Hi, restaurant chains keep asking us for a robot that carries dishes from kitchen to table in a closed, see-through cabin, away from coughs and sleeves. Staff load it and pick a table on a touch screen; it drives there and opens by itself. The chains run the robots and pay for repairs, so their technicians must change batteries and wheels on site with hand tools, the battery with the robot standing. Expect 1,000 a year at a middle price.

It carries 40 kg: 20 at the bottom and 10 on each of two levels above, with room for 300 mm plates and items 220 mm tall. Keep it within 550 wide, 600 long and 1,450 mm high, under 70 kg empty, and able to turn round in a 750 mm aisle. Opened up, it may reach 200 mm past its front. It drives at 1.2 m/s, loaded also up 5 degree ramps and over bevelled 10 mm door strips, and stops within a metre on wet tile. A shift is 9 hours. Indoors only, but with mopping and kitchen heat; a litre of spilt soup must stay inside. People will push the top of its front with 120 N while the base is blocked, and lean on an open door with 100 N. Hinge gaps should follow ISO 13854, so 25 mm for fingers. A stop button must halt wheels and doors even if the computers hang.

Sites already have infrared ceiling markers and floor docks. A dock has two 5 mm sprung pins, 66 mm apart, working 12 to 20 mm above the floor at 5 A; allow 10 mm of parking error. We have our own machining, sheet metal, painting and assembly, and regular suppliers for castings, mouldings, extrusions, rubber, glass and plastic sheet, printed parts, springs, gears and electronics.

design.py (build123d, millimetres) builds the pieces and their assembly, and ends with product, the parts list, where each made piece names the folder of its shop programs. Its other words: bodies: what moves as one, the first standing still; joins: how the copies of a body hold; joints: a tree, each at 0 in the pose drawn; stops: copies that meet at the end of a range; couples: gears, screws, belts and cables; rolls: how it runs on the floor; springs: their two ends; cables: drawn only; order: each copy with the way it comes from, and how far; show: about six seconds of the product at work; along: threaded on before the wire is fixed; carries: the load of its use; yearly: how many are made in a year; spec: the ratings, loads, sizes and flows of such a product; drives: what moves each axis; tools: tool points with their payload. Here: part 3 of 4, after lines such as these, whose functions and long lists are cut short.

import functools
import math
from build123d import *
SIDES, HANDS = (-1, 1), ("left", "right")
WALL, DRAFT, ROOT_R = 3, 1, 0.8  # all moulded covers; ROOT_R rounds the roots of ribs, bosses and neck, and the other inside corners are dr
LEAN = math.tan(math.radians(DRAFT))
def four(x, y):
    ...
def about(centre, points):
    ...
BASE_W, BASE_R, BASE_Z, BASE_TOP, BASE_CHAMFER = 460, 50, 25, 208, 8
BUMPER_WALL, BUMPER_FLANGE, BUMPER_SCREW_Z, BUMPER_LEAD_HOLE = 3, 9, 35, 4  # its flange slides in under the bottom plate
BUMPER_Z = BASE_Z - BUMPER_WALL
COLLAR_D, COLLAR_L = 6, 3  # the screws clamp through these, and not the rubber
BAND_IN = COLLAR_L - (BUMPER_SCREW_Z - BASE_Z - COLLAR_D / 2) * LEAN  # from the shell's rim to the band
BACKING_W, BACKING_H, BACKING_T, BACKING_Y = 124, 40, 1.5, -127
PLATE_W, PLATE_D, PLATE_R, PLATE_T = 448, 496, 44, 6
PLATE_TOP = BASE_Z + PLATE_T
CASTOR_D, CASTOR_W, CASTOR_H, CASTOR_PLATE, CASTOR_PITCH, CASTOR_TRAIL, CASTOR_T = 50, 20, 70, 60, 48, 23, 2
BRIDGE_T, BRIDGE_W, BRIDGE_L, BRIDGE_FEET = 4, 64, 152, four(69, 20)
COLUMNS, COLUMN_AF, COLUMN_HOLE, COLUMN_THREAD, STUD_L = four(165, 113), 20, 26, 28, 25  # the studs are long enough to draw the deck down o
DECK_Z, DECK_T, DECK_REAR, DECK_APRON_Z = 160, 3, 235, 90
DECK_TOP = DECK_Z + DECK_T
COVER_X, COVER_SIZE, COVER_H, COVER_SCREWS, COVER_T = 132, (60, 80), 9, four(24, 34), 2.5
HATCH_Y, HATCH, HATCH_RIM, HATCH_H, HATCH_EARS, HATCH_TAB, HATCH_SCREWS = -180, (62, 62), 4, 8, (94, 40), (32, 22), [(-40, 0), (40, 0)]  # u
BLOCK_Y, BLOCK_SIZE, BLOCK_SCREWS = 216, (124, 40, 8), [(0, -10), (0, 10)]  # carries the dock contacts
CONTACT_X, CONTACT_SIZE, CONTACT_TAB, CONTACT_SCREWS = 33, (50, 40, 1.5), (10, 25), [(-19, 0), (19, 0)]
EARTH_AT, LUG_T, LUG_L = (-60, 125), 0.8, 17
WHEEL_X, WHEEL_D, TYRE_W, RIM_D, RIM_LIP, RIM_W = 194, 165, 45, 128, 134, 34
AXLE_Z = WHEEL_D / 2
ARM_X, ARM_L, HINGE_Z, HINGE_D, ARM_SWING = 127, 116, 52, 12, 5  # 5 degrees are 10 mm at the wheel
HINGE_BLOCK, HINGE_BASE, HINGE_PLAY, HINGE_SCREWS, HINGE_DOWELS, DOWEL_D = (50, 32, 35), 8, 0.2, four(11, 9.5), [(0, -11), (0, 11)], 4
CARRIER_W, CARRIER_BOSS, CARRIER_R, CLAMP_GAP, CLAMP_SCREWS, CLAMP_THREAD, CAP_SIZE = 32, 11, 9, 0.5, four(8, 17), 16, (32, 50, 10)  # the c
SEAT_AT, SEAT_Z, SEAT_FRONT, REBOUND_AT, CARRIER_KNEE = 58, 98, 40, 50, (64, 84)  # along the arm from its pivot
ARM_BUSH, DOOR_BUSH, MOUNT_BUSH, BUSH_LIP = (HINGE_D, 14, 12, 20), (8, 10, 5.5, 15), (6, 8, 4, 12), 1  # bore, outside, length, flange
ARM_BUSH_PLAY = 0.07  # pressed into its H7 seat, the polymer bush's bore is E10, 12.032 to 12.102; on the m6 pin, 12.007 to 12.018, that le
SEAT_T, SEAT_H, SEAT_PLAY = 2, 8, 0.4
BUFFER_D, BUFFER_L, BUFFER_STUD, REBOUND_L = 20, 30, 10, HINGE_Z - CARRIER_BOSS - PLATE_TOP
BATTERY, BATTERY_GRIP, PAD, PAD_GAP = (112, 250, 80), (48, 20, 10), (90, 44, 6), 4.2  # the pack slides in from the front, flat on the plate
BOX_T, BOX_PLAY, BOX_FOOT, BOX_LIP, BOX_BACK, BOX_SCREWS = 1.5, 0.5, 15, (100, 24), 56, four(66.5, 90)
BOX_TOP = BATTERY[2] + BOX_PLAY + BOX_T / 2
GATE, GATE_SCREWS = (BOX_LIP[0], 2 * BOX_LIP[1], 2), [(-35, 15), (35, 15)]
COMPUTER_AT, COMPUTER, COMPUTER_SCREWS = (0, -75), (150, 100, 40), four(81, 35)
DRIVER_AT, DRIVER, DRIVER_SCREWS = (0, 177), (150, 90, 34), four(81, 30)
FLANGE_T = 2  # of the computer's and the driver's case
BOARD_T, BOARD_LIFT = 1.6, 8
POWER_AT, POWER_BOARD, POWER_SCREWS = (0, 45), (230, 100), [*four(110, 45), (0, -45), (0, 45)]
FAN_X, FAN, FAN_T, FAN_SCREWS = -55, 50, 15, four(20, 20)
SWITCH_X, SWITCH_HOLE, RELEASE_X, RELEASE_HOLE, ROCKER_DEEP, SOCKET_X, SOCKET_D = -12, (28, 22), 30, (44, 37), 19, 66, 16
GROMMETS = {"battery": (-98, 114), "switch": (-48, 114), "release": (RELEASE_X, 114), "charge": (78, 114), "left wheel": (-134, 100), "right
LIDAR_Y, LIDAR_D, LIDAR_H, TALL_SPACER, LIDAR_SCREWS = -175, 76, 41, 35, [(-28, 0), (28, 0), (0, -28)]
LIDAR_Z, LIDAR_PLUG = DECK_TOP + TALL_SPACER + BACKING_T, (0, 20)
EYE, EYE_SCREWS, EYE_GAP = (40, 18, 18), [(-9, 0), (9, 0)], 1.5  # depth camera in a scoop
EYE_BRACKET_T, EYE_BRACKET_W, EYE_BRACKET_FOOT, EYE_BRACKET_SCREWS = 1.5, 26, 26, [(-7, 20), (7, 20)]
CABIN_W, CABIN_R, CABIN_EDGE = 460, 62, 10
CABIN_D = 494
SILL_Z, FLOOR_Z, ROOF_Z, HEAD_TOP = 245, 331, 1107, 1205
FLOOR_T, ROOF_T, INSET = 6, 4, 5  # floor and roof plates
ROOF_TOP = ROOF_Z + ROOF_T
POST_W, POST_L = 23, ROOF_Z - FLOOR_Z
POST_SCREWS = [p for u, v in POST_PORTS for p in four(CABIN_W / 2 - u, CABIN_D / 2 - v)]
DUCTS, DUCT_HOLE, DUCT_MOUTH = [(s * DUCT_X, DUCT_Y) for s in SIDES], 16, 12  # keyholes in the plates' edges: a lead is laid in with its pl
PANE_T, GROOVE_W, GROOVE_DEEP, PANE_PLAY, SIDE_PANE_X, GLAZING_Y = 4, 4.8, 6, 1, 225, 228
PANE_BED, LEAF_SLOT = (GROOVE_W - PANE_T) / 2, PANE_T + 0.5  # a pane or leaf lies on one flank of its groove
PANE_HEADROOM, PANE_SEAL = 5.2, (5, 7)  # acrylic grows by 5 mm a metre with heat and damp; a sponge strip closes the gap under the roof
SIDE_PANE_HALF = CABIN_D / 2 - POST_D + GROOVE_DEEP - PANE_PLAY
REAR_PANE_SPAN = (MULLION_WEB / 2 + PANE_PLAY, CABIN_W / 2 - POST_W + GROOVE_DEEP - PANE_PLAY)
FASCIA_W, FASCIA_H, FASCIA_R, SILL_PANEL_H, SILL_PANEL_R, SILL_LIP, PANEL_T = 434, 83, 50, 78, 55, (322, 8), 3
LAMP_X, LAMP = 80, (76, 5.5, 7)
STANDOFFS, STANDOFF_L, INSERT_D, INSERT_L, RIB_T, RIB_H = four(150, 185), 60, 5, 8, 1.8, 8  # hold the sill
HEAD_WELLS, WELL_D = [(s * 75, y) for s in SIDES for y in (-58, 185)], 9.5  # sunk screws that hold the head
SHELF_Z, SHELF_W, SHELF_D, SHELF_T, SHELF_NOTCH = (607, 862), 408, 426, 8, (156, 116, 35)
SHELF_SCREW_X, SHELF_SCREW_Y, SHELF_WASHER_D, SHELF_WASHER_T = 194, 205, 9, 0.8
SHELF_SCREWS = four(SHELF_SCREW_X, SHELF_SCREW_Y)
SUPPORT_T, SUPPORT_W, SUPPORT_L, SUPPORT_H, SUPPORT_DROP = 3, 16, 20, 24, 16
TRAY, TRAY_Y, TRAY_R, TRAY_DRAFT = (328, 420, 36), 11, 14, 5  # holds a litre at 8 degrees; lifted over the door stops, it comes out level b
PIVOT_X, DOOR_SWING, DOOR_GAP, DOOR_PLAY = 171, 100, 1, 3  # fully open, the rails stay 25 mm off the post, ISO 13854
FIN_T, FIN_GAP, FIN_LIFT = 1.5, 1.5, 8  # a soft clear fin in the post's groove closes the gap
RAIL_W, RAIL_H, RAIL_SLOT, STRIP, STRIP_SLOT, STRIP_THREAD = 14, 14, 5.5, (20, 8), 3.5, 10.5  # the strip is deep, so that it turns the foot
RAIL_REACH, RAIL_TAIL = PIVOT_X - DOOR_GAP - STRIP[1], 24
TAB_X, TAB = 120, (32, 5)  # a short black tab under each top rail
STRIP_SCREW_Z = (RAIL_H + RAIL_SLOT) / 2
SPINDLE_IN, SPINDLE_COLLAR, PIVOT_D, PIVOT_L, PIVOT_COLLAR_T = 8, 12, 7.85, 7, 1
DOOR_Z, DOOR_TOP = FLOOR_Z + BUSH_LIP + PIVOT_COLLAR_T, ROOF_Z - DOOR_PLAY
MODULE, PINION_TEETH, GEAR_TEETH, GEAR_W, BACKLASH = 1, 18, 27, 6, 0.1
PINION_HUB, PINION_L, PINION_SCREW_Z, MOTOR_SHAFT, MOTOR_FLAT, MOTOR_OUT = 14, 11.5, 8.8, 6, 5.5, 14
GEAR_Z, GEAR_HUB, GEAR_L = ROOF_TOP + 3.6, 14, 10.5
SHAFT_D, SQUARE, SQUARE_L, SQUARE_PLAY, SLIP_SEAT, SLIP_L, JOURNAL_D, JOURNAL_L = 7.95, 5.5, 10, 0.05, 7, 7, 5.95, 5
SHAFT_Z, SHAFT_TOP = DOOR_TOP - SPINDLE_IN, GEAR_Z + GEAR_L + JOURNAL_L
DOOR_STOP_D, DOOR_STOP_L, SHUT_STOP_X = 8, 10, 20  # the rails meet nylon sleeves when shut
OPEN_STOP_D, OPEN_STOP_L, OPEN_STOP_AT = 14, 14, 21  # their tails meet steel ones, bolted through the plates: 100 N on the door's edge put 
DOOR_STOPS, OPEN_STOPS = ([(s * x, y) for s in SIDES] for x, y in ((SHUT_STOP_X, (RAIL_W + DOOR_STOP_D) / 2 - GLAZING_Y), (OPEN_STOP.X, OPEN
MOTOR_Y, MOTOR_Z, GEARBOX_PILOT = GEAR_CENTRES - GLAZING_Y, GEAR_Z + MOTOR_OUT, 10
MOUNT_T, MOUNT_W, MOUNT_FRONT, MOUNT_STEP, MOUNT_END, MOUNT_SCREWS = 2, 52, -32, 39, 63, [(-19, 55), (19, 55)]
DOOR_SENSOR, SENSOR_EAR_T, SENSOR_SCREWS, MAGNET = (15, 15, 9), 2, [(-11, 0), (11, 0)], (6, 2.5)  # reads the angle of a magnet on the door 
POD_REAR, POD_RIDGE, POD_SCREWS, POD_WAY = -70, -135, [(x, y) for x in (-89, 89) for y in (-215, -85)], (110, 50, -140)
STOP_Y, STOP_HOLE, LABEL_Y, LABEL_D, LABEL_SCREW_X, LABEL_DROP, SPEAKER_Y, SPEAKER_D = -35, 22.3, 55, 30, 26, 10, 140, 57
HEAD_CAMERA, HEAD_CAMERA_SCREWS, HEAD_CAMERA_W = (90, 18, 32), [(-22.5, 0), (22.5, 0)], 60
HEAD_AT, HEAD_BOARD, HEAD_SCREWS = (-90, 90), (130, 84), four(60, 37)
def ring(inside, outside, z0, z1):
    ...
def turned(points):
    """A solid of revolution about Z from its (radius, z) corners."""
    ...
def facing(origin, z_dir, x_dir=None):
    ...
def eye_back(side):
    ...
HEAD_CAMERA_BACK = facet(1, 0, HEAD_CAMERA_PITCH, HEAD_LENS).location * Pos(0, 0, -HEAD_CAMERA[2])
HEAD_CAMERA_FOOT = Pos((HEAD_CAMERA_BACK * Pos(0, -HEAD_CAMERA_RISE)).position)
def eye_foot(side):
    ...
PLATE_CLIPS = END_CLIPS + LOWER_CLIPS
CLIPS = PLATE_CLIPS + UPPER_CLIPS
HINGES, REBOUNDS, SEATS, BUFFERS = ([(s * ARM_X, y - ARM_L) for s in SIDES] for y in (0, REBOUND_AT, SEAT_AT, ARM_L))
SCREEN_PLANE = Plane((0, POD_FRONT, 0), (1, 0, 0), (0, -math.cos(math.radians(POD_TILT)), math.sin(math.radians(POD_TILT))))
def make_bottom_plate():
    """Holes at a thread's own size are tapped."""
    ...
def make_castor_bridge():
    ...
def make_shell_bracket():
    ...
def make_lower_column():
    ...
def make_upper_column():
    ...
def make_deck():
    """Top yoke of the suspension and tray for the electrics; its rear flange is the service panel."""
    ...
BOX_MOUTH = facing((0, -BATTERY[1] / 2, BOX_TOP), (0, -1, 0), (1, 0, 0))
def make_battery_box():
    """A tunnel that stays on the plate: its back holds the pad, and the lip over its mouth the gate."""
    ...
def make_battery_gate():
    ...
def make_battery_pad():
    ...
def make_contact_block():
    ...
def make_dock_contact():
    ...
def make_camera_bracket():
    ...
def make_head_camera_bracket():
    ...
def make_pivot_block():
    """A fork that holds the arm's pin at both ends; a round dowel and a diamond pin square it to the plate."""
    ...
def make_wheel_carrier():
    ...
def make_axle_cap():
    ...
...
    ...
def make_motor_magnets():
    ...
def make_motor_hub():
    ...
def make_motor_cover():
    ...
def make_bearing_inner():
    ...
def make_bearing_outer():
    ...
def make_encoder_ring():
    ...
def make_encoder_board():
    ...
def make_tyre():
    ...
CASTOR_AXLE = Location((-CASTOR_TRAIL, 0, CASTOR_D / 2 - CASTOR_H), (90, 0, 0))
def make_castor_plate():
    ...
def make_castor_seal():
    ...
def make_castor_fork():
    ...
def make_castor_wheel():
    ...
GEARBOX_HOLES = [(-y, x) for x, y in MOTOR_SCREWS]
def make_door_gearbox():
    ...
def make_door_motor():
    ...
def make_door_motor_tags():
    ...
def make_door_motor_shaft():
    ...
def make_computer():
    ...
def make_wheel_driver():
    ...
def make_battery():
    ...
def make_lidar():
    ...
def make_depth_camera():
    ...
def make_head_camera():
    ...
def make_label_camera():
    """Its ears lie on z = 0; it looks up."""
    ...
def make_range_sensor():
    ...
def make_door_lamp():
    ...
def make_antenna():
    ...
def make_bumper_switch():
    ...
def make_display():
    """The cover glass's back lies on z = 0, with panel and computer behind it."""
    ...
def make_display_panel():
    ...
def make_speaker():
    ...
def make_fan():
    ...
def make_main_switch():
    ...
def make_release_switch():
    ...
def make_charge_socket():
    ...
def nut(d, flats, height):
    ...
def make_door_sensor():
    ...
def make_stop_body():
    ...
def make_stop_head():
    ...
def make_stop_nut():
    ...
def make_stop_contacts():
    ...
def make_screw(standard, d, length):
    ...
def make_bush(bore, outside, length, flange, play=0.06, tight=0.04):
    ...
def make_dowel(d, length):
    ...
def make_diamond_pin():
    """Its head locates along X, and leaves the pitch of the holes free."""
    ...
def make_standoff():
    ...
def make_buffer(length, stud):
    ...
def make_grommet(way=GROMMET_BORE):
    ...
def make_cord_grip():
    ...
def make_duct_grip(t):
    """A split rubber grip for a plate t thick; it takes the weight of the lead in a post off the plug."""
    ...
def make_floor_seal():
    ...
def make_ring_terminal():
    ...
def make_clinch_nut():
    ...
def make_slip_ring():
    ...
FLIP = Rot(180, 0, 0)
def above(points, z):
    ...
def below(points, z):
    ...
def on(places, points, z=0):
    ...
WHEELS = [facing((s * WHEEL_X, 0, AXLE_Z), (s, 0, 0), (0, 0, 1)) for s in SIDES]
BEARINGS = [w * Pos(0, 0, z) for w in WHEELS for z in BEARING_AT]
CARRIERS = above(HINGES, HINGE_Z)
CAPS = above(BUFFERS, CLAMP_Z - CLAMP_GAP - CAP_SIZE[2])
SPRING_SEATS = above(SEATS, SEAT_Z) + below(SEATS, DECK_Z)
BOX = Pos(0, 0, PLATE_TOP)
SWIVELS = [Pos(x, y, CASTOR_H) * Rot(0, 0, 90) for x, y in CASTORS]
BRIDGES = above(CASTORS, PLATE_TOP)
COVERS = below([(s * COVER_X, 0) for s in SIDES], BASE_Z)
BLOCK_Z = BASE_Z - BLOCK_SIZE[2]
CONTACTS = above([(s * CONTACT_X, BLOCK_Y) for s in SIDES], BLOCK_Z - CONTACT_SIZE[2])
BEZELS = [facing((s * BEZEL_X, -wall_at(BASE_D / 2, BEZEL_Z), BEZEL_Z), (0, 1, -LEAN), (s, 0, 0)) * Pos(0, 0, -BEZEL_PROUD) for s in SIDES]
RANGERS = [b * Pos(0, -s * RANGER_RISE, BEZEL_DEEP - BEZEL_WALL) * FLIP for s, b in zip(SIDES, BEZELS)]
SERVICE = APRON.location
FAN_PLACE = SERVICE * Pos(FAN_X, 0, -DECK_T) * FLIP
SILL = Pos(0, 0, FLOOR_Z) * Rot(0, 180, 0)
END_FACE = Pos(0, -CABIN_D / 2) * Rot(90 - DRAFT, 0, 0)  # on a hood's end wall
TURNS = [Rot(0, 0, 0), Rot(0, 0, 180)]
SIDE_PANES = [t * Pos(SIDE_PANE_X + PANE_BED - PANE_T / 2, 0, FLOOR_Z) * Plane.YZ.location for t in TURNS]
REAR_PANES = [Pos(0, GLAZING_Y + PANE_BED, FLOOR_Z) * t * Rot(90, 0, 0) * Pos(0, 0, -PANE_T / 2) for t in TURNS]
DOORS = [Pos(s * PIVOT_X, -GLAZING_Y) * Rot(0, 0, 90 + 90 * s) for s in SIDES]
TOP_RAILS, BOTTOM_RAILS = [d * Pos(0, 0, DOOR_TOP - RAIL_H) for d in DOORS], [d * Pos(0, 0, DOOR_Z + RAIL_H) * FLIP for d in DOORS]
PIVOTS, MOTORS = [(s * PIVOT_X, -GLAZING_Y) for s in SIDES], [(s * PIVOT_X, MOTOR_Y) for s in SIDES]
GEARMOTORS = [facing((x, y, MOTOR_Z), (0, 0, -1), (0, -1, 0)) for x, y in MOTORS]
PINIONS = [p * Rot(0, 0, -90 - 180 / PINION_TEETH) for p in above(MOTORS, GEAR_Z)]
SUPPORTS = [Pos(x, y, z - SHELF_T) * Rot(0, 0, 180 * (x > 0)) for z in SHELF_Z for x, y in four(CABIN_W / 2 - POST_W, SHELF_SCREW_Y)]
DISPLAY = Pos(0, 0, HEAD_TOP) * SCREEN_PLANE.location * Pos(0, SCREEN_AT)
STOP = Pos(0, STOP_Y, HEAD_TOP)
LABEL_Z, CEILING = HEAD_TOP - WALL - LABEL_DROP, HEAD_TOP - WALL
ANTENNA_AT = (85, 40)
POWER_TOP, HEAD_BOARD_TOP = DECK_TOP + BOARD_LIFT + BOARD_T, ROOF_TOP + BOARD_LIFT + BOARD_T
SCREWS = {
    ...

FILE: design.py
    "Block screw": ("ISO4762", 4, 14, above(about((0, BLOCK_Y), BLOCK_SCREWS), PLATE_TOP)),
    "Contact screw": ("ISO7380", 3, 8, [p * FLIP for p in on(CONTACTS, CONTACT_SCREWS)]),
    "Earth screw": ("ISO4762", 4, 6, below([EARTH_AT], BASE_Z - LUG_T)),
    "Box screw": ("ISO4762", 4, 8, above(BOX_SCREWS, PLATE_TOP + BOX_T)),
    "Gate screw": ("ISO4762", 4, 8, on([BOX * BOX_MOUTH], GATE_SCREWS, GATE[2])),
    "Case screw": ("ISO4762", 3, 5, above(about(COMPUTER_AT, COMPUTER_SCREWS) + about(DRIVER_AT, DRIVER_SCREWS), DECK_TOP + FLANGE_T)),
    "Power board screw": ("ISO7380", 3, 14, above(about(POWER_AT, POWER_SCREWS), POWER_TOP)),
    "Fan screw": ("ISO7380", 3, 18, on([FAN_PLACE], FAN_SCREWS, FAN_T)),
    "Lidar screw": ("ISO4762", 3, 45, below(about((0, LIDAR_Y), LIDAR_SCREWS), DECK_Z)),
    "Camera screw": ("ISO7380", 3, 6, [p * FLIP for p in on([eye_back(s) for s in SIDES], EYE_SCREWS, -EYE_BRACKET_T)]),
    "Camera foot screw": ("ISO7380", 3, 5, on([*map(eye_foot, SIDES), HEAD_CAMERA_FOOT], EYE_BRACKET_SCREWS, EYE_BRACKET_T)),
    "Guard screw": ("TAPPING", 3.5, 13, [p * Pos(0, 0, -WALL) * FLIP for p in GUARD_SCREWS]),
    "Shell screw": ("ISO7380", 3, 6, SHELL_SCREWS),
    "Bumper screw": ("ISO7380", 3, 8, [p * Pos(0, 0, -WALL - (BUMPER_SCREW_Z - BASE_Z + COLLAR_D / 2) * LEAN) * FLIP for p in BUMPER_HOLES]),
    "Post foot screw": ("ISO4762", 6, 20, below(POST_SCREWS, FLOOR_Z - FLOOR_T)),
    "Post head screw": ("ISO4762", 6, 20, above(POST_SCREWS, ROOF_TOP)),
    "Mullion screw": ("ISO4762", 4, 16, below([(0, GLAZING_Y)], FLOOR_Z - FLOOR_T) + above([(0, GLAZING_Y)], ROOF_TOP)),
    "Sill screw": ("ISO10642", 4, 16, above(STANDOFFS, FLOOR_Z)),
    "Floor screw": ("ISO10642", 8, 20, above(COLUMNS, FLOOR_Z)),
    "Support screw": ("ISO7380", 5, 10, [p * facing((SUPPORT_T, 0, -SUPPORT_DROP), (1, 0, 0)) for p in SUPPORTS]),
    "Shelf screw": ("ISO7380", 3, 12, [p for z in SHELF_Z for p in above(SHELF_SCREWS, z + SHELF_WASHER_T)]),
    "Door stop screw": ("ISO7380", 4, 16, above(DOOR_STOPS, FLOOR_Z + DOOR_STOP_L) + below(DOOR_STOPS, ROOF_Z - DOOR_STOP_L)),
    "Open stop screw": ("ISO7380", 6, 30, above(OPEN_STOPS, FLOOR_Z + OPEN_STOP_L) + below(OPEN_STOPS, ROOF_Z - OPEN_STOP_L)),
    "Strip screw": ("ISO10642", 3, 16, [r * facing((RAIL_REACH + STRIP[1], 0, STRIP_SCREW_Z), (1, 0, 0)) for pair in zip(TOP_RAILS, BOTTOM_RAILS) for r in pair]),
    "Sensor screw": ("ISO7380", 3, 5, on(above(PIVOTS, MOTOR_Z), SENSOR_SCREWS, SENSOR_EAR_T)),
    "Gearmotor screw": ("ISO7380", 3, 6, on(GEARMOTORS, GEARBOX_HOLES, MOUNT_T)),
    "Mount screw": ("ISO4762", 4, 6, on(above(MOTORS, ROOF_TOP), MOUNT_SCREWS, MOUNT_T)),

    "Pinion screw": ("ISO4026", 3, 4, [p * PINION_SCREW * Pos(0, 0, MOTOR_FLAT - MOTOR_SHAFT / 2 + 4) for p in PINIONS]),
    "Head board screw": ("ISO7380", 3, 14, above(about(HEAD_AT, HEAD_SCREWS), HEAD_BOARD_TOP)),
    "Head camera screw": ("ISO7380", 3, 8, [p * FLIP for p in on([HEAD_CAMERA_BACK], HEAD_CAMERA_SCREWS, -EYE_BRACKET_T)]),
    "Label camera screw": ("TAPPING", 3.5, 9.5, below([(s * LABEL_SCREW_X, LABEL_Y) for s in SIDES], LABEL_Z - 2)),
    "Pod screw": ("TAPPING", 3.5, 13, below(POD_SCREWS, CEILING)),
    "Standoff screw": ("ISO7380", 4, 12, below(HEAD_WELLS, ROOF_Z)),
    "Head screw": ("ISO4762", 4, 12, above(HEAD_WELLS, ROOF_TOP + STANDOFF_L + WALL)),
}


def placed(piece, places):
    return [place * piece for place in places]


def screws(name):
    return placed(make_screw(*SCREWS[name][:3]), SCREWS[name][3])


if __name__ == "__main__":
    assembly = Compound(children=[
        Pos(0, 0, BASE_Z) * make_bottom_plate(),  # Bottom plate-1
        *placed(make_castor_bridge(), BRIDGES),  # Castor bridge
        *placed(make_castor_plate(), SWIVELS),  # Castor plate
        *placed(make_castor_seal(), SWIVELS),  # Castor seal
        *placed(make_castor_fork(), SWIVELS),  # Castor fork
        *placed(make_castor_wheel(), SWIVELS),  # Castor wheel
        *placed(nut(5, 8, 6.2), on(BRIDGES, four(CASTOR_PITCH / 2, CASTOR_PITCH / 2), CASTOR_H + BRIDGE_T - PLATE_TOP)),  # Castor nut
        *placed(make_shell_bracket(), CLIPS),  # Shell bracket
        *placed(make_lower_column(), above(COLUMNS, PLATE_TOP)),  # Lower column
        *placed(make_upper_column(), above(COLUMNS, DECK_TOP)),  # Upper column
        *placed(make_pivot_block(), above(HINGES, PLATE_TOP)),  # Pivot block
        *placed(make_dowel(DOWEL_D, PLATE_T + HINGE_BASE), on(above(HINGES, BASE_Z), HINGE_DOWELS[:1])),  # Pivot block dowel
        *placed(make_diamond_pin(), on(above(HINGES, BASE_Z), HINGE_DOWELS[1:])),  # Diamond pin
        *placed(make_dowel(HINGE_D, HINGE_BLOCK[0]), [c * facing((-HINGE_BLOCK[0] / 2, 0, 0), (1, 0, 0)) for c in CARRIERS]),  # Pivot pin
        *placed(make_buffer(REBOUND_L, PLATE_T), below(REBOUNDS, PLATE_TOP)),  # Rebound stop
        *placed(make_spring_seat(), SPRING_SEATS),  # Spring seat
        *placed(make_suspension_spring(), above(SEATS, SEAT_Z + SEAT_T)),  # Suspension spring
        *placed(make_buffer(BUFFER_L, BUFFER_STUD), above(BUFFERS, DECK_Z)),  # Bump buffer
        *placed(nut(6, 10, 7), above(BUFFERS, DECK_TOP)),  # Buffer nut
        *placed(make_wheel_carrier(), CARRIERS),  # Wheel carrier
        *placed(make_bush(*ARM_BUSH, ARM_BUSH_PLAY), [c * facing((s * CARRIER_W / 2, 0, 0), (s, 0, 0)) for c in CARRIERS for s in SIDES]),  # Carrier bush
        *placed(make_axle_cap(), CAPS),  # Axle cap
        *placed(make_motor_axle(), WHEELS),  # Motor axle
        *placed(make_motor_stator(), WHEELS),  # Motor stator
        *placed(make_motor_winding(), WHEELS),  # Motor winding
        *placed(make_encoder_board(), WHEELS),  # Encoder board
        *placed(make_bearing_inner(), BEARINGS),  # Hub bearing inner
        *placed(make_bearing_outer(), BEARINGS),  # Hub bearing outer
        *placed(make_motor_magnets(), WHEELS),  # Motor magnets
        *placed(make_motor_hub(), WHEELS),  # Motor hub
        *placed(make_motor_cover(), WHEELS),  # Motor cover
        *placed(make_encoder_ring(), WHEELS),  # Encoder ring
        *placed(make_tyre(), WHEELS),  # Tyre
        *placed(make_carrier_cover(), COVERS),  # Carrier cover
        Pos(0, HATCH_Y, BASE_Z - COVER_T) * make_hatch_cover(),  # Hatch cover-1
        Pos(0, BLOCK_Y, BLOCK_Z) * make_contact_block(),  # Contact block-1
        *placed(make_dock_contact(), CONTACTS),  # Dock contact
        Pos(*EARTH_AT, BASE_Z) * Rot(0, 180, 0) * make_ring_terminal(),  # Earth terminal-1
        Pos(0, 0, PLATE_TOP) * make_battery(),  # Battery-1
        facing((0, BATTERY[1] / 2 + PAD_GAP, PLATE_TOP + BOX_TOP - BOX_BACK / 2 - 2), (0, -1, 0), (1, 0, 0)) * make_battery_pad(),  # Battery pad-1
        BOX * make_battery_box(),  # Battery box-1
        BOX * BOX_MOUTH * make_battery_gate(),  # Battery gate-1
        *placed(make_clinch_nut(), [p * FLIP for p in on([BOX * BOX_MOUTH], GATE_SCREWS, -BOX_T)]),  # Box nut
        Pos() * make_deck(),  # Deck-1
        *placed(make_grommet(), above([p for name, p in GROMMETS.items() if "wheel" not in name], DECK_TOP)),  # Grommet
        *placed(make_cord_grip(), [Pos(*GROMMETS[f"{hand} wheel"], DECK_TOP) * Rot(0, 0, 90 - 90 * s) for s, hand in zip(SIDES, HANDS)]),  # Cord grip
        Pos(*COMPUTER_AT, DECK_TOP) * make_computer(),  # Computer-1
        Pos(*DRIVER_AT, DECK_TOP) * make_wheel_driver(),  # Wheel driver-1
        *placed(ring(3.2, 6, 0, BOARD_LIFT), above(about(POWER_AT, POWER_SCREWS), DECK_TOP)),  # Power board spacer
        Pos(*POWER_AT, DECK_TOP + BOARD_LIFT) * make_power_board(),  # Power board-1
        FAN_PLACE * make_fan(),  # Fan-1
        SERVICE * Pos(SWITCH_X, 0) * make_main_switch(),  # Main switch-1
        SERVICE * Pos(RELEASE_X, 0) * make_release_switch(),  # Release switch-1
        SERVICE * Pos(SOCKET_X, 0) * make_charge_socket(),  # Charge socket-1
        SERVICE * Pos(SOCKET_X, 0, -DECK_T - 3) * nut(SOCKET_D, 19, 3),  # Charge socket nut-1
        *placed(ring(3.2, 6, 0, TALL_SPACER), above(about((0, LIDAR_Y), LIDAR_SCREWS), DECK_TOP)),  # Lidar spacer
        Pos(0, LIDAR_Y, LIDAR_Z - BACKING_T) * make_scanner_backing(),  # Scanner backing-1
        Pos(0, LIDAR_Y, LIDAR_Z) * make_lidar(),  # Lidar-1
        *placed(make_camera_bracket(), [eye_foot(s) for s in SIDES]),  # Camera bracket
        *placed(make_depth_camera(), [eye_back(s) for s in SIDES]),  # Depth camera
        Pos() * make_front_shell(),  # Front shell-1
        Pos() * make_rear_shell(),  # Rear shell-1
        *placed(make_lamp_bezel(), BEZELS),  # Lamp bezel
        *placed(make_range_sensor(), RANGERS),  # Range sensor
        *placed(make_side_guard(), GUARDS),  # Side guard
        Pos(0, 0, BUMPER_Z) * make_bumper(),  # Bumper-1
        Pos(0, 0, BUMPER_Z) * make_bumper_switch(),  # Bumper switch-1
        Pos() * make_bumper_band(),  # Bumper band-1
        *placed(ring(3.2, COLLAR_D, BAND_IN - COLLAR_L, BAND_IN), BUMPER_HOLES),  # Bumper collar
        SILL * make_sill_shell(),  # Sill shell-1
        *placed(make_sill_panel(), [t * SILL * END_FACE for t in TURNS]),  # Sill panel
        *placed(ring(4, INSERT_D, -INSERT_L, 0), above(STANDOFFS, FLOOR_Z - FLOOR_T - STANDOFF_L)),  # Sill insert
        *placed(make_standoff(), below(STANDOFFS, FLOOR_Z - FLOOR_T)),  # Sill standoff
        Pos(0, 0, FLOOR_Z - FLOOR_T) * make_floor_plate(),  # Floor plate-1
        Pos(0, 0, FLOOR_Z - FLOOR_T) * make_floor_seal(),  # Floor seal-1
        Pos(0, TRAY_Y, FLOOR_Z + TRAY[2]) * FLIP * make_floor_tray(),  # Floor tray-1
        Pos(0, TRAY_Y, FLOOR_Z + WALL) * make_floor_mat(),  # Floor mat-1
        *placed(make_left_post(), [t * Pos(-CABIN_W / 2, -CABIN_D / 2, FLOOR_Z) for t in TURNS]),  # Left post
        *placed(make_right_post(), [t * Pos(CABIN_W / 2, -CABIN_D / 2, FLOOR_Z) for t in TURNS]),  # Right post
        Pos(0, GLAZING_Y, FLOOR_Z) * make_rear_mullion(),  # Rear mullion-1
        *placed(make_side_pane(), SIDE_PANES),  # Side pane
        *placed(make_pane_seal(-SIDE_PANE_HALF, SIDE_PANE_HALF), SIDE_PANES),  # Side pane seal
        *placed(make_rear_pane(), REAR_PANES),  # Rear pane
        *placed(make_pane_seal(*REAR_PANE_SPAN), REAR_PANES),  # Rear pane seal
        *placed(make_shelf_support(), SUPPORTS),  # Shelf support
        *placed(make_shelf(), [Pos(0, 0, z - SHELF_T) for z in SHELF_Z]),  # Shelf
        *placed(make_shelf_mat(), [Pos(0, 0, z) for z in SHELF_Z]),  # Shelf mat
        *placed(ring(3.2, SHELF_WASHER_D, 0, SHELF_WASHER_T), [p for z in SHELF_Z for p in above(SHELF_SCREWS, z)]),  # Shelf washer
        *placed(make_bush(*DOOR_BUSH), above(PIVOTS, FLOOR_Z)),  # Floor bush
        *placed(make_bush(*DOOR_BUSH), above(PIVOTS, ROOF_TOP)),  # Roof bush
        *placed(make_bush(*MOUNT_BUSH), below(PIVOTS, MOTOR_Z - MOUNT_T)),  # Mount bush
        *placed(make_duct_grip(FLOOR_T), below(DUCTS, FLOOR_Z - FLOOR_T)),  # Cable bush
        *placed(make_duct_grip(ROOF_T), above(DUCTS, ROOF_TOP)),  # Cable gland
        *placed(make_door_rail(), TOP_RAILS),  # Door rail
        *placed(make_foot_rail(), BOTTOM_RAILS),  # Foot rail
        *placed(make_door_leaf(), [d * Pos(0, LEAF_SLOT / 2, DOOR_Z + RAIL_H - RAIL_SLOT) * Rot(90, 0, 0) for d in DOORS]),  # Door leaf
        *placed(make_meeting_strip(), [d * Pos(RAIL_REACH, 0, DOOR_Z) * Rot(0, 0, -90) for d in DOORS]),  # Meeting strip
        *placed(make_rail_tab(), [d * Pos(PIVOT_X - TAB_X, LEAF_SLOT / 2 + y, DOOR_TOP - RAIL_H) * Rot(90, 0, 0) for d, y in zip(DOORS, (-PANE_T, PANEL_T))]),  # Rail tab
        *placed(make_hinge_seal(), [Pos(s * (CABIN_W / 2 - POST_W + GROOVE_DEEP), -GLAZING_Y, DOOR_Z + RAIL_H + FIN_LIFT) * Rot(0, 0, 90 * s) for s in SIDES]),  # Hinge seal
        *placed(make_door_shaft(), above(PIVOTS, SHAFT_Z)),  # Door shaft
        *placed(turned([(0, 0), (MAGNET[0] / 2, 0), (MAGNET[0] / 2, MAGNET[1]), (0, MAGNET[1])]), above(PIVOTS, SHAFT_TOP)),  # Door magnet
        *placed(make_door_pivot(), above(PIVOTS, FLOOR_Z + BUSH_LIP - PIVOT_L)),  # Door pivot
        *placed(make_door_gear(), [p * Rot(0, 0, 90) for p in above(PIVOTS, GEAR_Z)]),  # Door gear
        *placed(make_slip_ring(), above(PIVOTS, GEAR_Z + GEAR_L - SLIP_L)),  # Tolerance ring
        *placed(ring(4.3, DOOR_STOP_D, 0, DOOR_STOP_L), above(DOOR_STOPS, FLOOR_Z) + below(DOOR_STOPS, ROOF_Z)),  # Door stop
        *placed(ring(6.4, OPEN_STOP_D, 0, OPEN_STOP_L), above(OPEN_STOPS, FLOOR_Z) + below(OPEN_STOPS, ROOF_Z)),  # Open stop
        *placed(nut(6, 10, 7), below(OPEN_STOPS, FLOOR_Z - FLOOR_T) + above(OPEN_STOPS, ROOF_TOP)),  # Open stop nut
        Pos(0, 0, ROOF_Z) * make_roof_plate(),  # Roof plate-1
        *placed(make_motor_mount(), above(MOTORS, ROOF_TOP)),  # Motor mount
        *placed(make_door_gearbox(), GEARMOTORS),  # Door gearbox
        *placed(make_door_motor(), GEARMOTORS),  # Door motor
        *placed(make_door_motor_tags(), GEARMOTORS),  # Door motor tags
        *placed(make_door_motor_shaft(), GEARMOTORS),  # Door motor shaft
        *placed(make_pinion(), PINIONS),  # Pinion
        *placed(make_door_sensor(), above(PIVOTS, MOTOR_Z)),  # Door sensor
        *placed(ring(3.2, 6, 0, BOARD_LIFT), above(about(HEAD_AT, HEAD_SCREWS), ROOF_TOP)),  # Head board spacer
        Pos(*HEAD_AT, ROOF_TOP + BOARD_LIFT) * make_head_board(),  # Head board-1
        HEAD_CAMERA_FOOT * make_head_camera_bracket(),  # Head camera bracket-1
        HEAD_CAMERA_BACK * make_head_camera(),  # Head camera-1
        Pos(0, 0, ROOF_Z) * make_head_shell(),  # Head shell-1
        *placed(nut(4, 7, STANDOFF_L), above(HEAD_WELLS, ROOF_TOP)),  # Head standoff
        Pos(0, 0, ROOF_Z) * END_FACE * make_front_fascia(),  # Front fascia-1
        Pos(0, 0, ROOF_Z) * TURNS[1] * END_FACE * make_rear_fascia(),  # Rear fascia-1
        *placed(make_door_lamp(), above([(s * LAMP_X, -CABIN_D / 2) for s in SIDES], ROOF_Z)),  # Door lamp
        Pos(0, 0, HEAD_TOP) * make_screen_pod(),  # Screen pod-1
        DISPLAY * make_display(),  # Display-1
        DISPLAY * make_display_panel(),  # Display panel-1
        Pos(0, LABEL_Y, LABEL_Z) * make_label_camera(),  # Label camera-1
        Pos(0, SPEAKER_Y, CEILING) * make_speaker(),  # Speaker-1
        Pos(*ANTENNA_AT, CEILING) * FLIP * make_antenna(),  # Antenna-1
        STOP * make_stop_body(),  # Stop button body-1
        STOP * make_stop_head(),  # Stop button head-1
        STOP * Pos(0, 0, 2 - WALL) * make_stop_nut(),  # Stop button nut-1
        STOP * make_stop_contacts(),  # Stop button contacts-1
        *screws("Bridge screw"),  # Bridge screw
        *screws("Castor screw"),  # Castor screw
        *screws("Bracket screw"),  # Bracket screw
        *screws("Column screw"),  # Column screw
        *screws("Pivot block screw"),  # Pivot block screw
        *screws("Seat screw"),  # Seat screw
        *screws("Clamp screw"),  # Clamp screw
        *screws("Cover screw"),  # Cover screw
        *screws("Hatch screw"),  # Hatch screw
        *screws("Block screw"),  # Block screw
        *screws("Contact screw"),  # Contact screw
        *screws("Earth screw"),  # Earth screw
        *screws("Box screw"),  # Box screw
        *screws("Gate screw"),  # Gate screw
        *screws("Case screw"),  # Case screw
        *screws("Power board screw"),  # Power board screw
        *screws("Fan screw"),  # Fan screw
        *screws("Lidar screw"),  # Lidar screw
        *screws("Camera screw"),  # Camera screw
        *screws("Camera foot screw"),  # Camera foot screw
        *screws("Guard screw"),  # Guard screw
        *screws("Shell screw"),  # Shell screw
        *screws("Bumper screw"),  # Bumper screw
        *screws("Post foot screw"),  # Post foot screw
        *screws("Post head screw"),  # Post head screw
        *screws("Mullion screw"),  # Mullion screw
        *screws("Sill screw"),  # Sill screw
        *screws("Floor screw"),  # Floor screw
        *screws("Support screw"),  # Support screw
        *screws("Shelf screw"),  # Shelf screw
        *screws("Door stop screw"),  # Door stop screw
        *screws("Open stop screw"),  # Open stop screw
        *screws("Strip screw"),  # Strip screw
        *screws("Sensor screw"),  # Sensor screw
        *screws("Gearmotor screw"),  # Gearmotor screw
        *screws("Mount screw"),  # Mount screw
        *screws("Pinion screw"),  # Pinion screw
        *screws("Head board screw"),  # Head board screw
        *screws("Head camera screw"),  # Head camera screw
        *screws("Label camera screw"),  # Label camera screw
        *screws("Pod screw"),  # Pod screw
        *screws("Standoff screw"),  # Standoff screw
        *screws("Head screw"),  # Head screw
    ])


# ======== The product
def made(material, finish):
    return {"material": material, "finish": finish}


def bought(name, material, finish, grams, threads=()):
    return {"bought": name, "material": material, "finish": finish, "grams": grams, **({"threads": list(threads)} if threads else {})}


def thread(male, d, pitch, z0, z1, x=0, y=0):
    return {"male": male, "d": d, "pitch": pitch, "from": [x, y, z0], "to": [x, y, z1]}


def tapped(points, depth):
    return [thread(False, 3, 0.5, 0, depth, x, y) for x, y in points]


def some(name, *numbers):
    return [f"{name}-{n}" for n in numbers]


def every(name, count=None):
    return some(name, *range(1, (count or len(SCREWS[name][3])) + 1))


def share(name, k, count):
    """The copies of the k-th set, where each set has this many."""
    return some(name, *range(k * count + 1, (k + 1) * count + 1))


def put(copies, way=None, travel=60):
    return {"put": [copies] if isinstance(copies, str) else copies, **({"from": [round(v, 4) for v in way], "travel": travel} if way else {})}


def drive_in(name, *numbers):
    """One step for each direction from which these screws go in."""
    ways = {}
    for n in numbers or range(1, len(SCREWS[name][3]) + 1):
        ways.setdefault(tuple(round(v, 4) for v in SCREWS[name][3][n - 1].z_axis.direction), []).append(f"{name}-{n}")
    return [put(copies, way, SCREWS[name][2] + (35 if name == "Head screw" else 3)) for way, copies in ways.items()]


def group(name, *steps):
    return {"group": name, "steps": list(steps)}


SLATE, BLACK, ALU, STEEL = "#565a6e paint", "#1e1e20 plastic", "aluminium", "zinc steel"
HUB_MOTOR = "brushless servo hub motor 6.5 inch, 24 V 150 W, 5 N m rated, 10 N m peak, Hall sensors and 4096-count encoder, two 6003-2RS bearings"
CASTOR = "swivel castor with a sealed race, top plate 60 x 60, 50 x 20 rubber, 40 kg"
GEARMOTOR = "worm gear motor 24 V 10 rpm, 1 N m, 46 x 32, shaft 6 mm"
STOP_BUTTON = "emergency stop button 22 mm, 30 mm head, twist release, 2 NC"
TOUCH_SCREEN = "7 inch Android touch screen 1024 x 600 with Wi-Fi and audio amplifier, 12 V 6 W"
CHARGE_SOCKET = "charging socket GX16, 3 poles, 5 A"
MADE = {
    "Bottom plate": made("mild steel S235", "#26242a paint"), "Castor bridge": made("mild steel S235", STEEL), "Shell bracket": made("mild steel S235", STEEL),
    "Lower column": made("free-cutting steel 11SMnPb30", STEEL) | {"threads": [thread(False, 8, 1.25, DECK_Z - PLATE_TOP, DECK_Z - PLATE_TOP - COLUMN_THREAD)]},
    "Upper column": made("free-cutting steel 11SMnPb30", STEEL) | {"threads": [thread(True, 8, 1.25, -STUD_L, -DECK_T)]},
    "Deck": made("mild steel S235", STEEL), "Battery box": made("steel DC01", STEEL), "Battery gate": made("steel DC01", STEEL), "Battery pad": made("foam", "dark grey foam"), "Camera bracket": made("steel DC01", STEEL),
    "Contact block": made("acetal (POM)", BLACK), "Dock contact": made("brass C260", "brass"), "Pivot block": made("aluminium 6061-T6", ALU), "Wheel carrier": made("aluminium 6061-T6", ALU),
    "Axle cap": made("mild steel S235", STEEL), "Suspension spring": made("spring steel", "steel"), "Spring seat": made("acetal (POM)", BLACK), "Carrier cover": made("ABS", "#e4e2d6 plastic"),
    "Front shell": made("ABS", SLATE), "Rear shell": made("ABS", SLATE), "Lamp bezel": made("PC", "#1f45c8 plastic"), "Bumper": made("rubber EPDM", "black rubber"), "Side guard": made("ABS", "#34353a plastic"),
    "Bumper band": made("steel DC01", STEEL), "Hatch cover": made("ABS", "#e4e2d6 plastic"), "Scanner backing": made("steel DC01", "#1e1e20 paint"), "Sill shell": made("ABS", SLATE), "Head shell": made("ABS", SLATE), "Screen pod": made("ABS", SLATE),
    "Front fascia": made("acrylic", BLACK), "Rear fascia": made("acrylic", BLACK), "Sill panel": made("acrylic", BLACK), "Rail tab": made("acrylic", BLACK),
    "Floor plate": made("aluminium 5052-H32", "#7d7d82 paint"), "Roof plate": made("aluminium 5052-H32", "#3a3b40 paint"), "Floor tray": made("PP", "#7d7d82 plastic"), "Floor mat": made("silicone", "#7d7d82 rubber"),
    "Left post": made("aluminium 6063-T6", SLATE), "Right post": made("aluminium 6063-T6", SLATE), "Rear mullion": made("aluminium 6063-T6", "#3a3b40 paint"),
    "Side pane": made("acrylic", "clear"), "Rear pane": made("acrylic", "clear"), "Shelf": made("acrylic", "smoked clear"), "Shelf support": made("mild steel S235", "#3a3b40 paint"),
    "Shelf mat": made("silicone", "clear"), "Head camera bracket": made("steel DC01", "#1e1e20 paint"), "Foot rail": made("aluminium 6063-T6", "black anodised"), "Door pivot": made("stainless steel 303", "stainless steel"),
    "Door leaf": made("PC", "clear"), "Door rail": made("aluminium 6063-T6", "black anodised"), "Meeting strip": made("aluminium 6063-T6", "#3a3b40 paint"), "Hinge seal": made("PVC", "clear") | {"flexible": True},
    "Door shaft": made("stainless steel 303", "stainless steel"), "Door gear": made("steel C45", "blackened steel"), "Pinion": made("brass C360", "brass"), "Motor mount": made("steel DC01", STEEL),
    "Power board": made("FR4", "green"), "Head board": made("FR4", "green"),
}
BOUGHT = {
    "Motor axle": bought(HUB_MOTOR, "steel", "blackened steel", 130), "Motor stator": bought(HUB_MOTOR, "steel", "steel", 830), "Motor winding": bought(HUB_MOTOR, "copper", "copper", 380),
    "Motor magnets": bought(HUB_MOTOR, "steel", "nickel", 320), "Motor hub": bought(HUB_MOTOR, "aluminium", ALU, 500), "Motor cover": bought(HUB_MOTOR, "aluminium", ALU, 190),
    "Hub bearing inner": bought(HUB_MOTOR, "steel", "steel", 19), "Hub bearing outer": bought(HUB_MOTOR, "steel", "steel", 20), "Encoder ring": bought(HUB_MOTOR, "ferrite", BLACK, 5),
    "Encoder board": bought(HUB_MOTOR, "FR4", "green plastic", 9), "Tyre": bought(HUB_MOTOR, "rubber", "black rubber", 380),
    "Castor plate": bought(CASTOR, STEEL, STEEL, 86), "Castor fork": bought(CASTOR, STEEL, "blackened steel", 93), "Castor wheel": bought(CASTOR, "rubber", "#3b332f rubber", 33),
    "Castor seal": bought(CASTOR, "PP", "#d98a26 plastic", 1.5),
    "Door gearbox": bought(GEARMOTOR, "zinc alloy", "zinc alloy", 95, tapped(GEARBOX_HOLES, -5)), "Door motor": bought(GEARMOTOR, "nickel steel", "nickel", 52),
    "Door motor tags": bought(GEARMOTOR, "brass", "brass", 0.22), "Door motor shaft": bought(GEARMOTOR, "steel", "steel", 8.6),
    "Battery": bought("lithium-ion pack 25.9 V 20.8 Ah with protection board and thermistor, 30 A", "ABS", "#1f6fd0 plastic", 3600),
    "Computer": bought("fanless industrial computer with CAN, USB and Ethernet, 12 V 15 W", "aluminium", "black anodised", 750),
    "Wheel driver": bought("two-channel hub servo driver with CAN, two latching stop inputs and a forward limit input, 24 V, 15 A a channel", "aluminium", ALU, 430),
    "Lidar": bought("2D laser scanner 76 x 41, 25 m, 5 V 2 W", "ABS", "#101012 plastic", 190, tapped(LIDAR_SCREWS, 9)),
    "Depth camera": bought("depth camera 40 x 18 x 18, USB, 5 V 1.5 W", "aluminium", "#101012 plastic", 25, tapped(EYE_SCREWS, 6)),
    "Head camera": bought("stereo camera 90 x 18 x 32, USB, 5 V 2 W", "aluminium", "#101012 plastic", 60, tapped(HEAD_CAMERA_SCREWS, 8)),
    "Label camera": bought("infrared label camera 120 degrees, USB, 5 V 1.5 W", "ABS", "#101012 plastic", 40),
    "Range sensor": bought("infrared range sensor with blue marker lamp, 5 V 0.3 W", "PC", "#18191c plastic", 14),

    "Door lamp": bought("LED light bar 76 mm, 12 V 0.5 W", "PC", "#8c8c90 plastic", 4),
    "Door sensor": bought("magnetic absolute angle sensor 30 x 15 x 9, 12 bit, analogue, 3.3 V", "PA6", BLACK, 3), "Door magnet": bought("diametric neodymium magnet 6 x 2.5", "neodymium", "nickel", 0.53),
    "Bumper switch": bought("pressure-sensitive switch strip 11 x 5, normally closed, 24 V 0.5 A", "rubber", "yellow rubber", 45),
    "Display": bought(TOUCH_SCREEN, "glass", "#0c0c10 plastic", 330), "Display panel": bought(TOUCH_SCREEN, "glass", "#5b93c4 plastic", 13),
    "Speaker": bought("full-range speaker 57 mm, 4 ohm 3 W", "steel", STEEL, 35), "Antenna": bought("adhesive Wi-Fi antenna 80 x 15, 2.4 GHz", "PET", BLACK, 1),
    "Fan": bought("cooling fan 5015, 12 V 1.5 W", "PBT", BLACK, 25), "Main switch": bought("snap-in rocker switch 31 x 25, 1 pole, 30 V DC 20 A", "PA6", BLACK, 14),
    "Release switch": bought("snap-in rocker switch 47 x 40, 4 poles, 30 V DC 15 A", "PA6", "yellow plastic", 45),
    "Charge socket": bought(CHARGE_SOCKET, "zinc alloy", "nickel", 11, [thread(True, SOCKET_D, 1, -9, 0)]), "Charge socket nut": bought(CHARGE_SOCKET, "zinc alloy", "nickel", 2, [thread(False, SOCKET_D, 1, 0, 3)]),
    "Stop button body": bought(STOP_BUTTON, "pa6", BLACK, 14, [thread(True, 22, 1.5, -13, -0.5)]), "Stop button head": bought(STOP_BUTTON, "pa6", "red plastic", 9),
    "Stop button nut": bought(STOP_BUTTON, "pa6", "grey plastic", 4, [thread(False, 22, 1.5, -8, -2)]), "Stop button contacts": bought(STOP_BUTTON, "pa6", "grey plastic", 28),
    "Bump buffer": bought("rubber buffer 20 x 30 with M6 stud", "rubber", "black rubber", 18, [thread(True, 6, 1, 0, BUFFER_STUD)]), "Grommet": bought("push-in rubber grommet for a 20 mm hole, 20 x 15, 3 mm panel", "rubber", "black rubber", 1.8),
    "Rebound stop": bought("rubber buffer 20 x 10 with M6 stud", "rubber", "black rubber", 8, [thread(True, 6, 1, 0, PLATE_T)]),
    "Pivot pin": bought("hardened dowel pin 12 m6 x 50, steel, ISO 8734", "hardened steel", "steel", 44), "Pivot block dowel": {"bought": "ISO2338 4x14"},
    "Diamond pin": bought("diamond locating pin, head 4 g6 x 6, shank 4 m6 x 8, hardened steel", "hardened steel", "steel", 1.2),
    **{name: bought(f"split rubber cord grip for a 16 mm hole, 7 mm cable, {t} mm panel", "rubber", "black rubber", 2) for name, t in (("Cable bush", FLOOR_T), ("Cable gland", ROOF_T))},
    "Floor seal": bought("food-safe polyurethane sealant, bead 6 x 2", "polyurethane", "dark grey plastic", 27), "Door stop": bought("nylon spacer sleeve 4.3 x 8 x 10", "pa6", BLACK, 0.4),
    **{f"{n} pane seal": bought(f"self-adhesive EPDM sponge strip {PANE_SEAL[0]} x {PANE_SEAL[1]}, {length:g} long", "foam", "dark grey foam", round(length / 180, 1))
       for n, length in (("Side", 2 * SIDE_PANE_HALF), ("Rear", REAR_PANE_SPAN[1] - REAR_PANE_SPAN[0]))},
    "Open stop": bought("stainless spacer sleeve 6.4 x 14 x 14", "stainless steel", "stainless steel", 13), "Open stop nut": {"bought": "ISO7040 M6"},
    "Tolerance ring": bought("tolerance ring 7 x 8 x 7, slips at 2 N m", "stainless steel", "stainless steel", 0.3), "Bumper collar": bought("aluminium spacer 3.2 x 6 x 3", "aluminium", ALU, 0.2),
    "Castor nut": {"bought": "ISO7040 M5"}, "Buffer nut": {"bought": "ISO7040 M6"}, "Box nut": {"bought": "CLINCH M4"}, "Shelf washer": bought("large washer ISO7093 M3, 9 x 0.8", "mild steel", "blackened steel", 0.35),
    "Earth terminal": bought("insulated ring terminal M4, 21 x 8", "copper", "red plastic", 0.7), "Cord grip": bought("split rubber cord grip for a 20 mm hole, 5 and 3 mm cables, 3 mm panel", "rubber", "black rubber", 3),
    "Carrier bush": bought("flanged plain bush 12 E10 x 14 x 12, flange 20, fibre-filled bearing polymer, 80 MPa", "filled pa6", "dark grey plastic", 0.95),
    "Mount bush": bought("flanged plain bush 6 x 8 x 4, flange 12, plastic", "filled pa6", "dark grey plastic", 0.2),
    **{f"{n} bush": bought("flanged plain bush 8 x 10 x 5.5, flange 15, plastic", "filled pa6", "dark grey plastic", 0.4) for n in ("Floor", "Roof")},
    **{f"{n} spacer": bought("aluminium spacer 3.2 x 6 x 8", "aluminium", ALU, 0.5) for n in ("Power board", "Head board")},
    "Lidar spacer": bought("aluminium spacer 3.2 x 6 x 35", "aluminium", ALU, 2),
    "Sill insert": {"bought": "INSERT M4x8"}, "Head standoff": bought("hexagon standoff M4 x 60, tapped through", "brass", "brass", 15, [thread(False, 4, 0.7, 0, STANDOFF_L)]),
    "Sill standoff": bought("hexagon standoff M4 x 60, male and female", "brass", "brass", 21, [thread(False, 4, 0.7, 0, 14), thread(True, 4, 0.7, STANDOFF_L, STANDOFF_L + INSERT_L)]),
    **{name: {"bought": f"{standard} {'M' * (standard != 'TAPPING')}{d}x{length}"} | ({"finish": "blackened steel"} if name in ("Shell screw", "Shelf screw", "Support screw", "Strip screw", "Head screw") else {})
       for name, (standard, d, length, _) in SCREWS.items()},
}

CORNERS = ("front left", "rear left", "front right", "rear right")
STATORS = [[f"{n}-{k + 1}" for n in ("Motor axle", "Motor stator", "Motor winding", "Encoder board")] + share("Hub bearing inner", k, 2) for k in (0, 1)]
ROTORS = [[f"{n}-{k + 1}" for n in ("Motor hub", "Motor cover", "Motor magnets", "Encoder ring", "Tyre")] + share("Hub bearing outer", k, 2) for k in (0, 1)]
ZUP, ZDOWN = (0, 0, 1), (0, 0, -1)
bodies, joints, stops, couples, drives, joins, aside = {"frame": []}, [], [], [], [], [], []
for k, (s, hand) in enumerate(zip(SIDES, HANDS)):
    n = k + 1
    bodies[f"{hand} carrier"] = [f"Wheel carrier-{n}", f"Axle cap-{n}", *share("Clamp screw", k, 4), *share("Carrier bush", k, 2), f"Spring seat-{n}", f"Seat screw-{n}", *STATORS[k]]
    bodies[f"{hand} wheel"] = ROTORS[k]
    bodies[f"{hand} door"] = [*share("Strip screw", k, 2), *[f"{p}-{n}" for p in ("Door rail", "Foot rail", "Door leaf", "Meeting strip", "Rail tab", "Door shaft", "Door magnet", "Door pivot", "Door gear", "Tolerance ring")]]
    bodies[f"{hand} pinion"] = [f"Door motor shaft-{n}", f"Pinion-{n}", f"Pinion screw-{n}"]
    joints += [
        {"name": f"{hand} suspension", "type": "hinge", "on": "frame", "moves": f"{hand} carrier", "at": [*HINGES[k], HINGE_Z], "axis": [1, 0, 0], "range": [-ARM_SWING, ARM_SWING]},
        {"name": f"{hand} wheel", "type": "hinge", "on": f"{hand} carrier", "moves": f"{hand} wheel", "at": [s * WHEEL_X, 0, AXLE_Z], "axis": [1, 0, 0]},
        {"name": f"{hand} door", "type": "hinge", "on": "frame", "moves": f"{hand} door", "at": [*PIVOTS[k], ROOF_Z], "axis": [0, 0, s], "range": [0, DOOR_SWING]},
        {"name": f"{hand} pinion", "type": "hinge", "on": "frame", "moves": f"{hand} pinion", "at": [*MOTORS[k], MOTOR_Z], "axis": [0, 0, s]}]
    stops += [{"joint": f"{hand} suspension", "at": ARM_SWING, "between": [f"Wheel carrier-{n}", f"Bump buffer-{n}"]},
              {"joint": f"{hand} suspension", "at": -ARM_SWING, "between": [f"Wheel carrier-{n}", f"Rebound stop-{n}"]},
              {"joint": f"{hand} door", "at": 0, "between": [f"Door rail-{n}", f"Door stop-{n + 2}"]},
              {"joint": f"{hand} door", "at": DOOR_SWING, "between": [f"Door rail-{n}", f"Open stop-{n + 2}"]}]
    couples += [{"follows": f"{hand} pinion", "drive": f"{hand} door", "ratio": -GEAR_TEETH / PINION_TEETH, "between": [f"Pinion-{n}", f"Door gear-{n}"]}]
    drives += [{"joint": f"{hand} wheel", "by": [f"Motor stator-{n}", f"Motor magnets-{n}"], "rated": 5, "peak": 10, "speed": 834},  # 1.2 m/s
               {"joint": f"{hand} door", "by": [f"Door gearbox-{n}", f"Door motor shaft-{n}"], "rated": 1.3, "peak": 1.5, "speed": 40}]
    joins += [*[[bush, f"Wheel carrier-{n}", "press"] for bush in share("Carrier bush", k, 2)], *[[pin, f"Pivot block-{n}", "press"] for pin in (f"Pivot pin-{n}", f"Pivot block dowel-{n}", f"Diamond pin-{n}")],
              [f"Floor bush-{n}", "Floor plate-1", "press"], [f"Roof bush-{n}", "Roof plate-1", "press"], [f"Mount bush-{n}", f"Motor mount-{n}", "press"], [f"Door pivot-{n}", f"Foot rail-{n}", "press"],
              *[[f"Tolerance ring-{n}", f"{piece}-{n}", "press"] for piece in ("Door shaft", "Door gear")],  # a friction fit that is meant to slip under a hand
              [f"Cable bush-{n}", "Floor plate-1", "press"], [f"Cable gland-{n}", "Roof plate-1", "press"],
              [f"Door magnet-{n}", f"Door shaft-{n}", "glue"], [f"Shelf mat-{n}", f"Shelf-{n}", "rests"],
              *[[f"Door leaf-{n}", f"{piece}-{n}", "glue"] for piece in ("Door rail", "Foot rail", "Meeting strip", "Rail tab")], [f"Hinge seal-{n}", f"{hand.title()} post-1", "glue"],  # in elastic glazing adhesive
              [f"Lamp bezel-{n}", "Front shell-1", "glue"], [f"Range sensor-{n}", f"Lamp bezel-{n}", "glue"], [f"Sill panel-{n}", "Sill shell-1", "glue"], [f"Door lamp-{n}", "Head shell-1", "glue"]]
    camera_way = tuple(eye_back(s).z_axis.direction)
    aside += [
        group(f"{hand} fork", put(f"Pivot block-{n}"), put([f"Pivot block dowel-{n}", f"Diamond pin-{n}"], ZDOWN, 12)),
        group(f"{hand} drive", put(f"Wheel carrier-{n}"), *[put(bush, (way, 0, 0), 15) for bush, way in zip(share("Carrier bush", k, 2), SIDES)], put(f"Spring seat-{n}", ZUP, 30), *drive_in("Seat screw", n),
              put(f"@{hand} fork", ZDOWN, 35), put(f"Pivot pin-{n}", (-s, 0, 0), 55), put(STATORS[k] + ROTORS[k], (s, 0, 0), 50),
              put(f"Axle cap-{n}", ZDOWN, 20), *drive_in("Clamp screw", *range(4 * k + 1, 4 * k + 5))),
        group(f"{hand} camera", put(f"Camera bracket-{n}"), put(f"Depth camera-{n}", camera_way, 20), *drive_in("Camera screw", 2 * n - 1, 2 * n)),
        group(f"{hand} spindle", put(f"Door shaft-{n}"), put(f"Tolerance ring-{n}", ZUP, 10), put(f"Door gear-{n}", ZUP, 16)),
        group(f"{hand} bottom rail", put(f"Foot rail-{n}"), put(f"Door pivot-{n}", ZDOWN, 12)),
        group(f"{hand} leaf", put(f"Door leaf-{n}"), put(f"Door rail-{n}", ZUP, 12), put(f"@{hand} bottom rail", ZDOWN, 12), put(f"Meeting strip-{n}", (-s, 0, 0), 10),
              *drive_in("Strip screw", 2 * n - 1, 2 * n), put(f"Rail tab-{n}", (0, -1, 0), 10)),
        group(f"{hand} door drive", put(f"Motor mount-{n}"), put(f"Mount bush-{n}", ZDOWN, 8),
              put([f"Door gearbox-{n}", f"Door motor-{n}", f"Door motor tags-{n}", f"Door motor shaft-{n}"], ZUP, 20), *drive_in("Gearmotor screw", *range(4 * k + 1, 4 * k + 5)),
              put(f"Pinion-{n}", ZDOWN, 15), *drive_in("Pinion screw", n))]
for k, (corner, swivel) in enumerate(zip(CORNERS, SWIVELS), 1):
    bodies[f"{corner} fork"], bodies[f"{corner} castor"] = [f"Castor fork-{k}"], [f"Castor wheel-{k}"]
    joints += [{"name": f"{corner} swivel", "type": "hinge", "on": "frame", "moves": f"{corner} fork", "at": tuple(swivel.position), "axis": ZUP},
               {"name": f"{corner} castor", "type": "hinge", "on": f"{corner} fork", "moves": f"{corner} castor", "at": tuple((swivel * CASTOR_AXLE).position), "axis": [1, 0, 0]}]
joins += [*[[insert, "Sill shell-1", "press"] for insert in every("Sill insert", 4)],  # knurled, and melted in
          *[[piece, "Head shell-1", "glue"] for piece in ("Front fascia-1", "Rear fascia-1", "Speaker-1", "Antenna-1")],
          ["Display-1", "Screen pod-1", "glue"], ["Bumper switch-1", "Bumper band-1", "glue"], ["Battery pad-1", "Battery box-1", "glue"],  # by adhesive tape
          *[["Floor seal-1", piece, "glue"] for piece in ("Floor plate-1", "Sill shell-1")],
          *[[piece, "Battery box-1", "press"] for piece in every("Box nut", 2)],  # self-clinching
          *[[copy, "Deck-1", "snap"] for copy in ("Main switch-1", "Release switch-1", *every("Cord grip", 2))], ["Floor tray-1", "Floor plate-1", "rests"], ["Floor mat-1", "Floor tray-1", "rests"],
          *[[f"{pane} seal-{n}", f"{pane}-{n}", "glue"] for pane in ("Side pane", "Rear pane") for n in (1, 2)],
          # The panes are held by their grooves, bedded in silicone over their lowest 100 mm; above that they slide dry as they grow
          *[[sheet, post, "glue"] for sheet, post in (("Side pane-1", "Right post-1"), ("Side pane-1", "Left post-2"), ("Side pane-2", "Left post-1"), ("Side pane-2", "Right post-2"),
                                                      ("Rear pane-1", "Left post-2"), ("Rear pane-2", "Right post-2"), ("Rear pane-1", "Rear mullion-1"), ("Rear pane-2", "Rear mullion-1"))]]

order = [
    *aside,
    group("deck", put("Deck-1"), put(every("Grommet", 6) + every("Cord grip", 2), ZUP, 10), put(every("Bump buffer", 2), ZDOWN, 12), put(every("Buffer nut", 2), ZUP, 12),
          put(some("Spring seat", 3, 4), ZDOWN, 15), *drive_in("Seat screw", 3, 4), put(some("Shell bracket", *range(9, 15)), ZUP), *drive_in("Bracket screw", *range(17, 29)), put("Fan-1", (0, -1, 0), 20), *drive_in("Fan screw"),
          put(["Main switch-1", "Release switch-1"], (0, 1, 0), 35), put("Charge socket-1", (0, 1, 0), 20), put("Charge socket nut-1", (0, -1, 0), 15), put(["Computer-1", "Wheel driver-1"], ZUP), *drive_in("Case screw"),
          put(every("Power board spacer", 6), ZUP, 10), put("Power board-1", ZUP), *drive_in("Power board screw"), put("@left camera", ZUP), put("@right camera", ZUP), *drive_in("Camera foot screw", 1, 2, 3, 4),
          put(every("Lidar spacer", 3), ZUP), put("Scanner backing-1", ZUP), put("Lidar-1", ZUP), *drive_in("Lidar screw")),
    group("contacts", put("Contact block-1"), put(every("Dock contact", 2), ZDOWN, 30), *drive_in("Contact screw")),
    group("battery box", put("Battery box-1"), put(every("Box nut", 2), (0, 1, 0), 10), put("Battery pad-1", (0, -1, 0), 260)),
    group("bumper", put("Bumper-1"), put("Bumper band-1", ZDOWN, 20), put("Bumper switch-1", ZDOWN, 20), *[put(f"Bumper collar-{n}", -p.z_axis.direction, 8) for n, p in enumerate(BUMPER_HOLES, 1)]),
    group("front cover", put("Front shell-1"), put(every("Lamp bezel", 2), (0, -1, 0), 25), put(every("Range sensor", 2), (0, -1, 0), 20), put("@bumper", (0, -1, 0), 170), *drive_in("Bumper screw")),
    group("rear cover", put("Rear shell-1"), put("Side guard-1", (-1, 0, 0), 20), put("Side guard-2", (1, 0, 0), 20), *drive_in("Guard screw")),
    group("sill", put("Sill shell-1"), put(every("Sill insert", 4), ZUP, 12), put(every("Sill standoff", 4), ZUP, 12), put("Sill panel-1", (0, -1, 0), 10), put("Sill panel-2", (0, 1, 0), 10)),
    group("cabin", put("Floor plate-1"), put(every("Floor bush", 2), ZUP, 10), put([*every("Left post", 2), *every("Right post", 2), "Rear mullion-1"], ZUP, 20), *drive_in("Post foot screw"),
          *drive_in("Mullion screw", 1), put(every("Door stop", 2) + every("Open stop", 2), ZUP, 15), *drive_in("Door stop screw", 1, 2), *drive_in("Open stop screw", 1, 2), put(every("Open stop nut", 2), ZDOWN, 15),
          # Both leads go down their posts now, and are led through the open sill as it is offered up.
          put(every("Cable bush", 2), ZDOWN, 10), put("Floor seal-1") | {"in_place": "poured"}, put("@sill", ZDOWN, 90), *drive_in("Sill screw")),
    group("head camera", put("Head camera bracket-1"), put("Head camera-1", tuple(HEAD_CAMERA_BACK.z_axis.direction), 20), *drive_in("Head camera screw")),
    group("roof", put("Roof plate-1"), put(every("Roof bush", 2), ZUP, 10), put(every("Head board spacer", 4), ZUP, 10),
          put("Head board-1", ZUP), *drive_in("Head board screw"), put("@head camera", ZUP), *drive_in("Camera foot screw", 5, 6),
          put(every("Head standoff", 4), ZUP, 10), *drive_in("Standoff screw"), put(some("Door stop", 3, 4) + some("Open stop", 3, 4), ZDOWN, 15),
          *drive_in("Door stop screw", 3, 4), *drive_in("Open stop screw", 3, 4), put(some("Open stop nut", 3, 4), ZUP, 15)),
    group("pod", put("Screen pod-1"), put(["Display-1", "Display panel-1"], tuple(SCREEN_PLANE.z_dir), 35)),
    group("head", put("Head shell-1"), put("Front fascia-1", (0, -1, 0), 10), put("Rear fascia-1", (0, 1, 0), 10),
          put(every("Door lamp", 2), ZDOWN, 12), put(["Label camera-1", "Speaker-1", "Antenna-1"], ZDOWN, 100), *drive_in("Label camera screw"), put("@pod", ZUP, 20), *drive_in("Pod screw"),
          put(["Stop button body-1", "Stop button head-1"], ZUP, 20), put("Stop button nut-1", ZDOWN, 15), put("Stop button contacts-1", ZDOWN, 15)),
    put("Bottom plate-1"), put(every("Castor bridge", 4) + every("Shell bracket", len(PLATE_CLIPS)), ZUP), *drive_in("Bridge screw"), *drive_in("Bracket screw", *range(1, 17)),
    *[put([f"Castor {part}-{n}" for part in ("plate", "seal", "fork", "wheel")], ZDOWN, 75) for n in (1, 2, 3, 4)], *drive_in("Castor screw"), put(every("Castor nut", 16), ZUP, 12),
    put("@contacts", ZDOWN, 30), *drive_in("Block screw"), put("Earth terminal-1", ZDOWN, 10), *drive_in("Earth screw"),
    put("@battery box", ZUP, 110), *drive_in("Box screw"), put(every("Rebound stop", 2) + every("Lower column", 4), ZUP, 20), *drive_in("Column screw"),
    put("@left drive", ZUP, 170), put("@right drive", ZUP, 170), *drive_in("Pivot block screw"), put(every("Suspension spring", 2), ZUP, 45),
    put("@deck", ZUP, 90), put(every("Upper column", 4), ZUP, 30), put([*every("Carrier cover", 2), "Hatch cover-1"], ZDOWN, 15), *drive_in("Cover screw"), *drive_in("Hatch screw"),
    put("@cabin", ZUP, 90), *drive_in("Floor screw"), put(every("Side pane", 2) + every("Rear pane", 2), ZUP, 790), put(every("Side pane seal", 2) + every("Rear pane seal", 2), ZUP, 15),
    put(every("Shelf support", 8), ZUP, 20), *drive_in("Support screw"), put(every("Shelf", 2), (0, -1, 0), 470), put(every("Shelf washer", 8), ZUP, 5), *drive_in("Shelf screw"),
    put(every("Shelf mat", 2), (0, -1, 0), 440), put("Hinge seal-1", (1, 0, 0), 10), put("Hinge seal-2", (-1, 0, 0), 10),
    put("@roof", ZUP, 40), *drive_in("Post head screw"), *drive_in("Mullion screw", 2), put(every("Cable gland", 2), ZUP, 10),
    group("tray", put("Floor tray-1"), put("Floor mat-1", ZUP, 20)), {"put": ["@tray"], "path": [[0, 0, 20], [0, -480, 0]]},
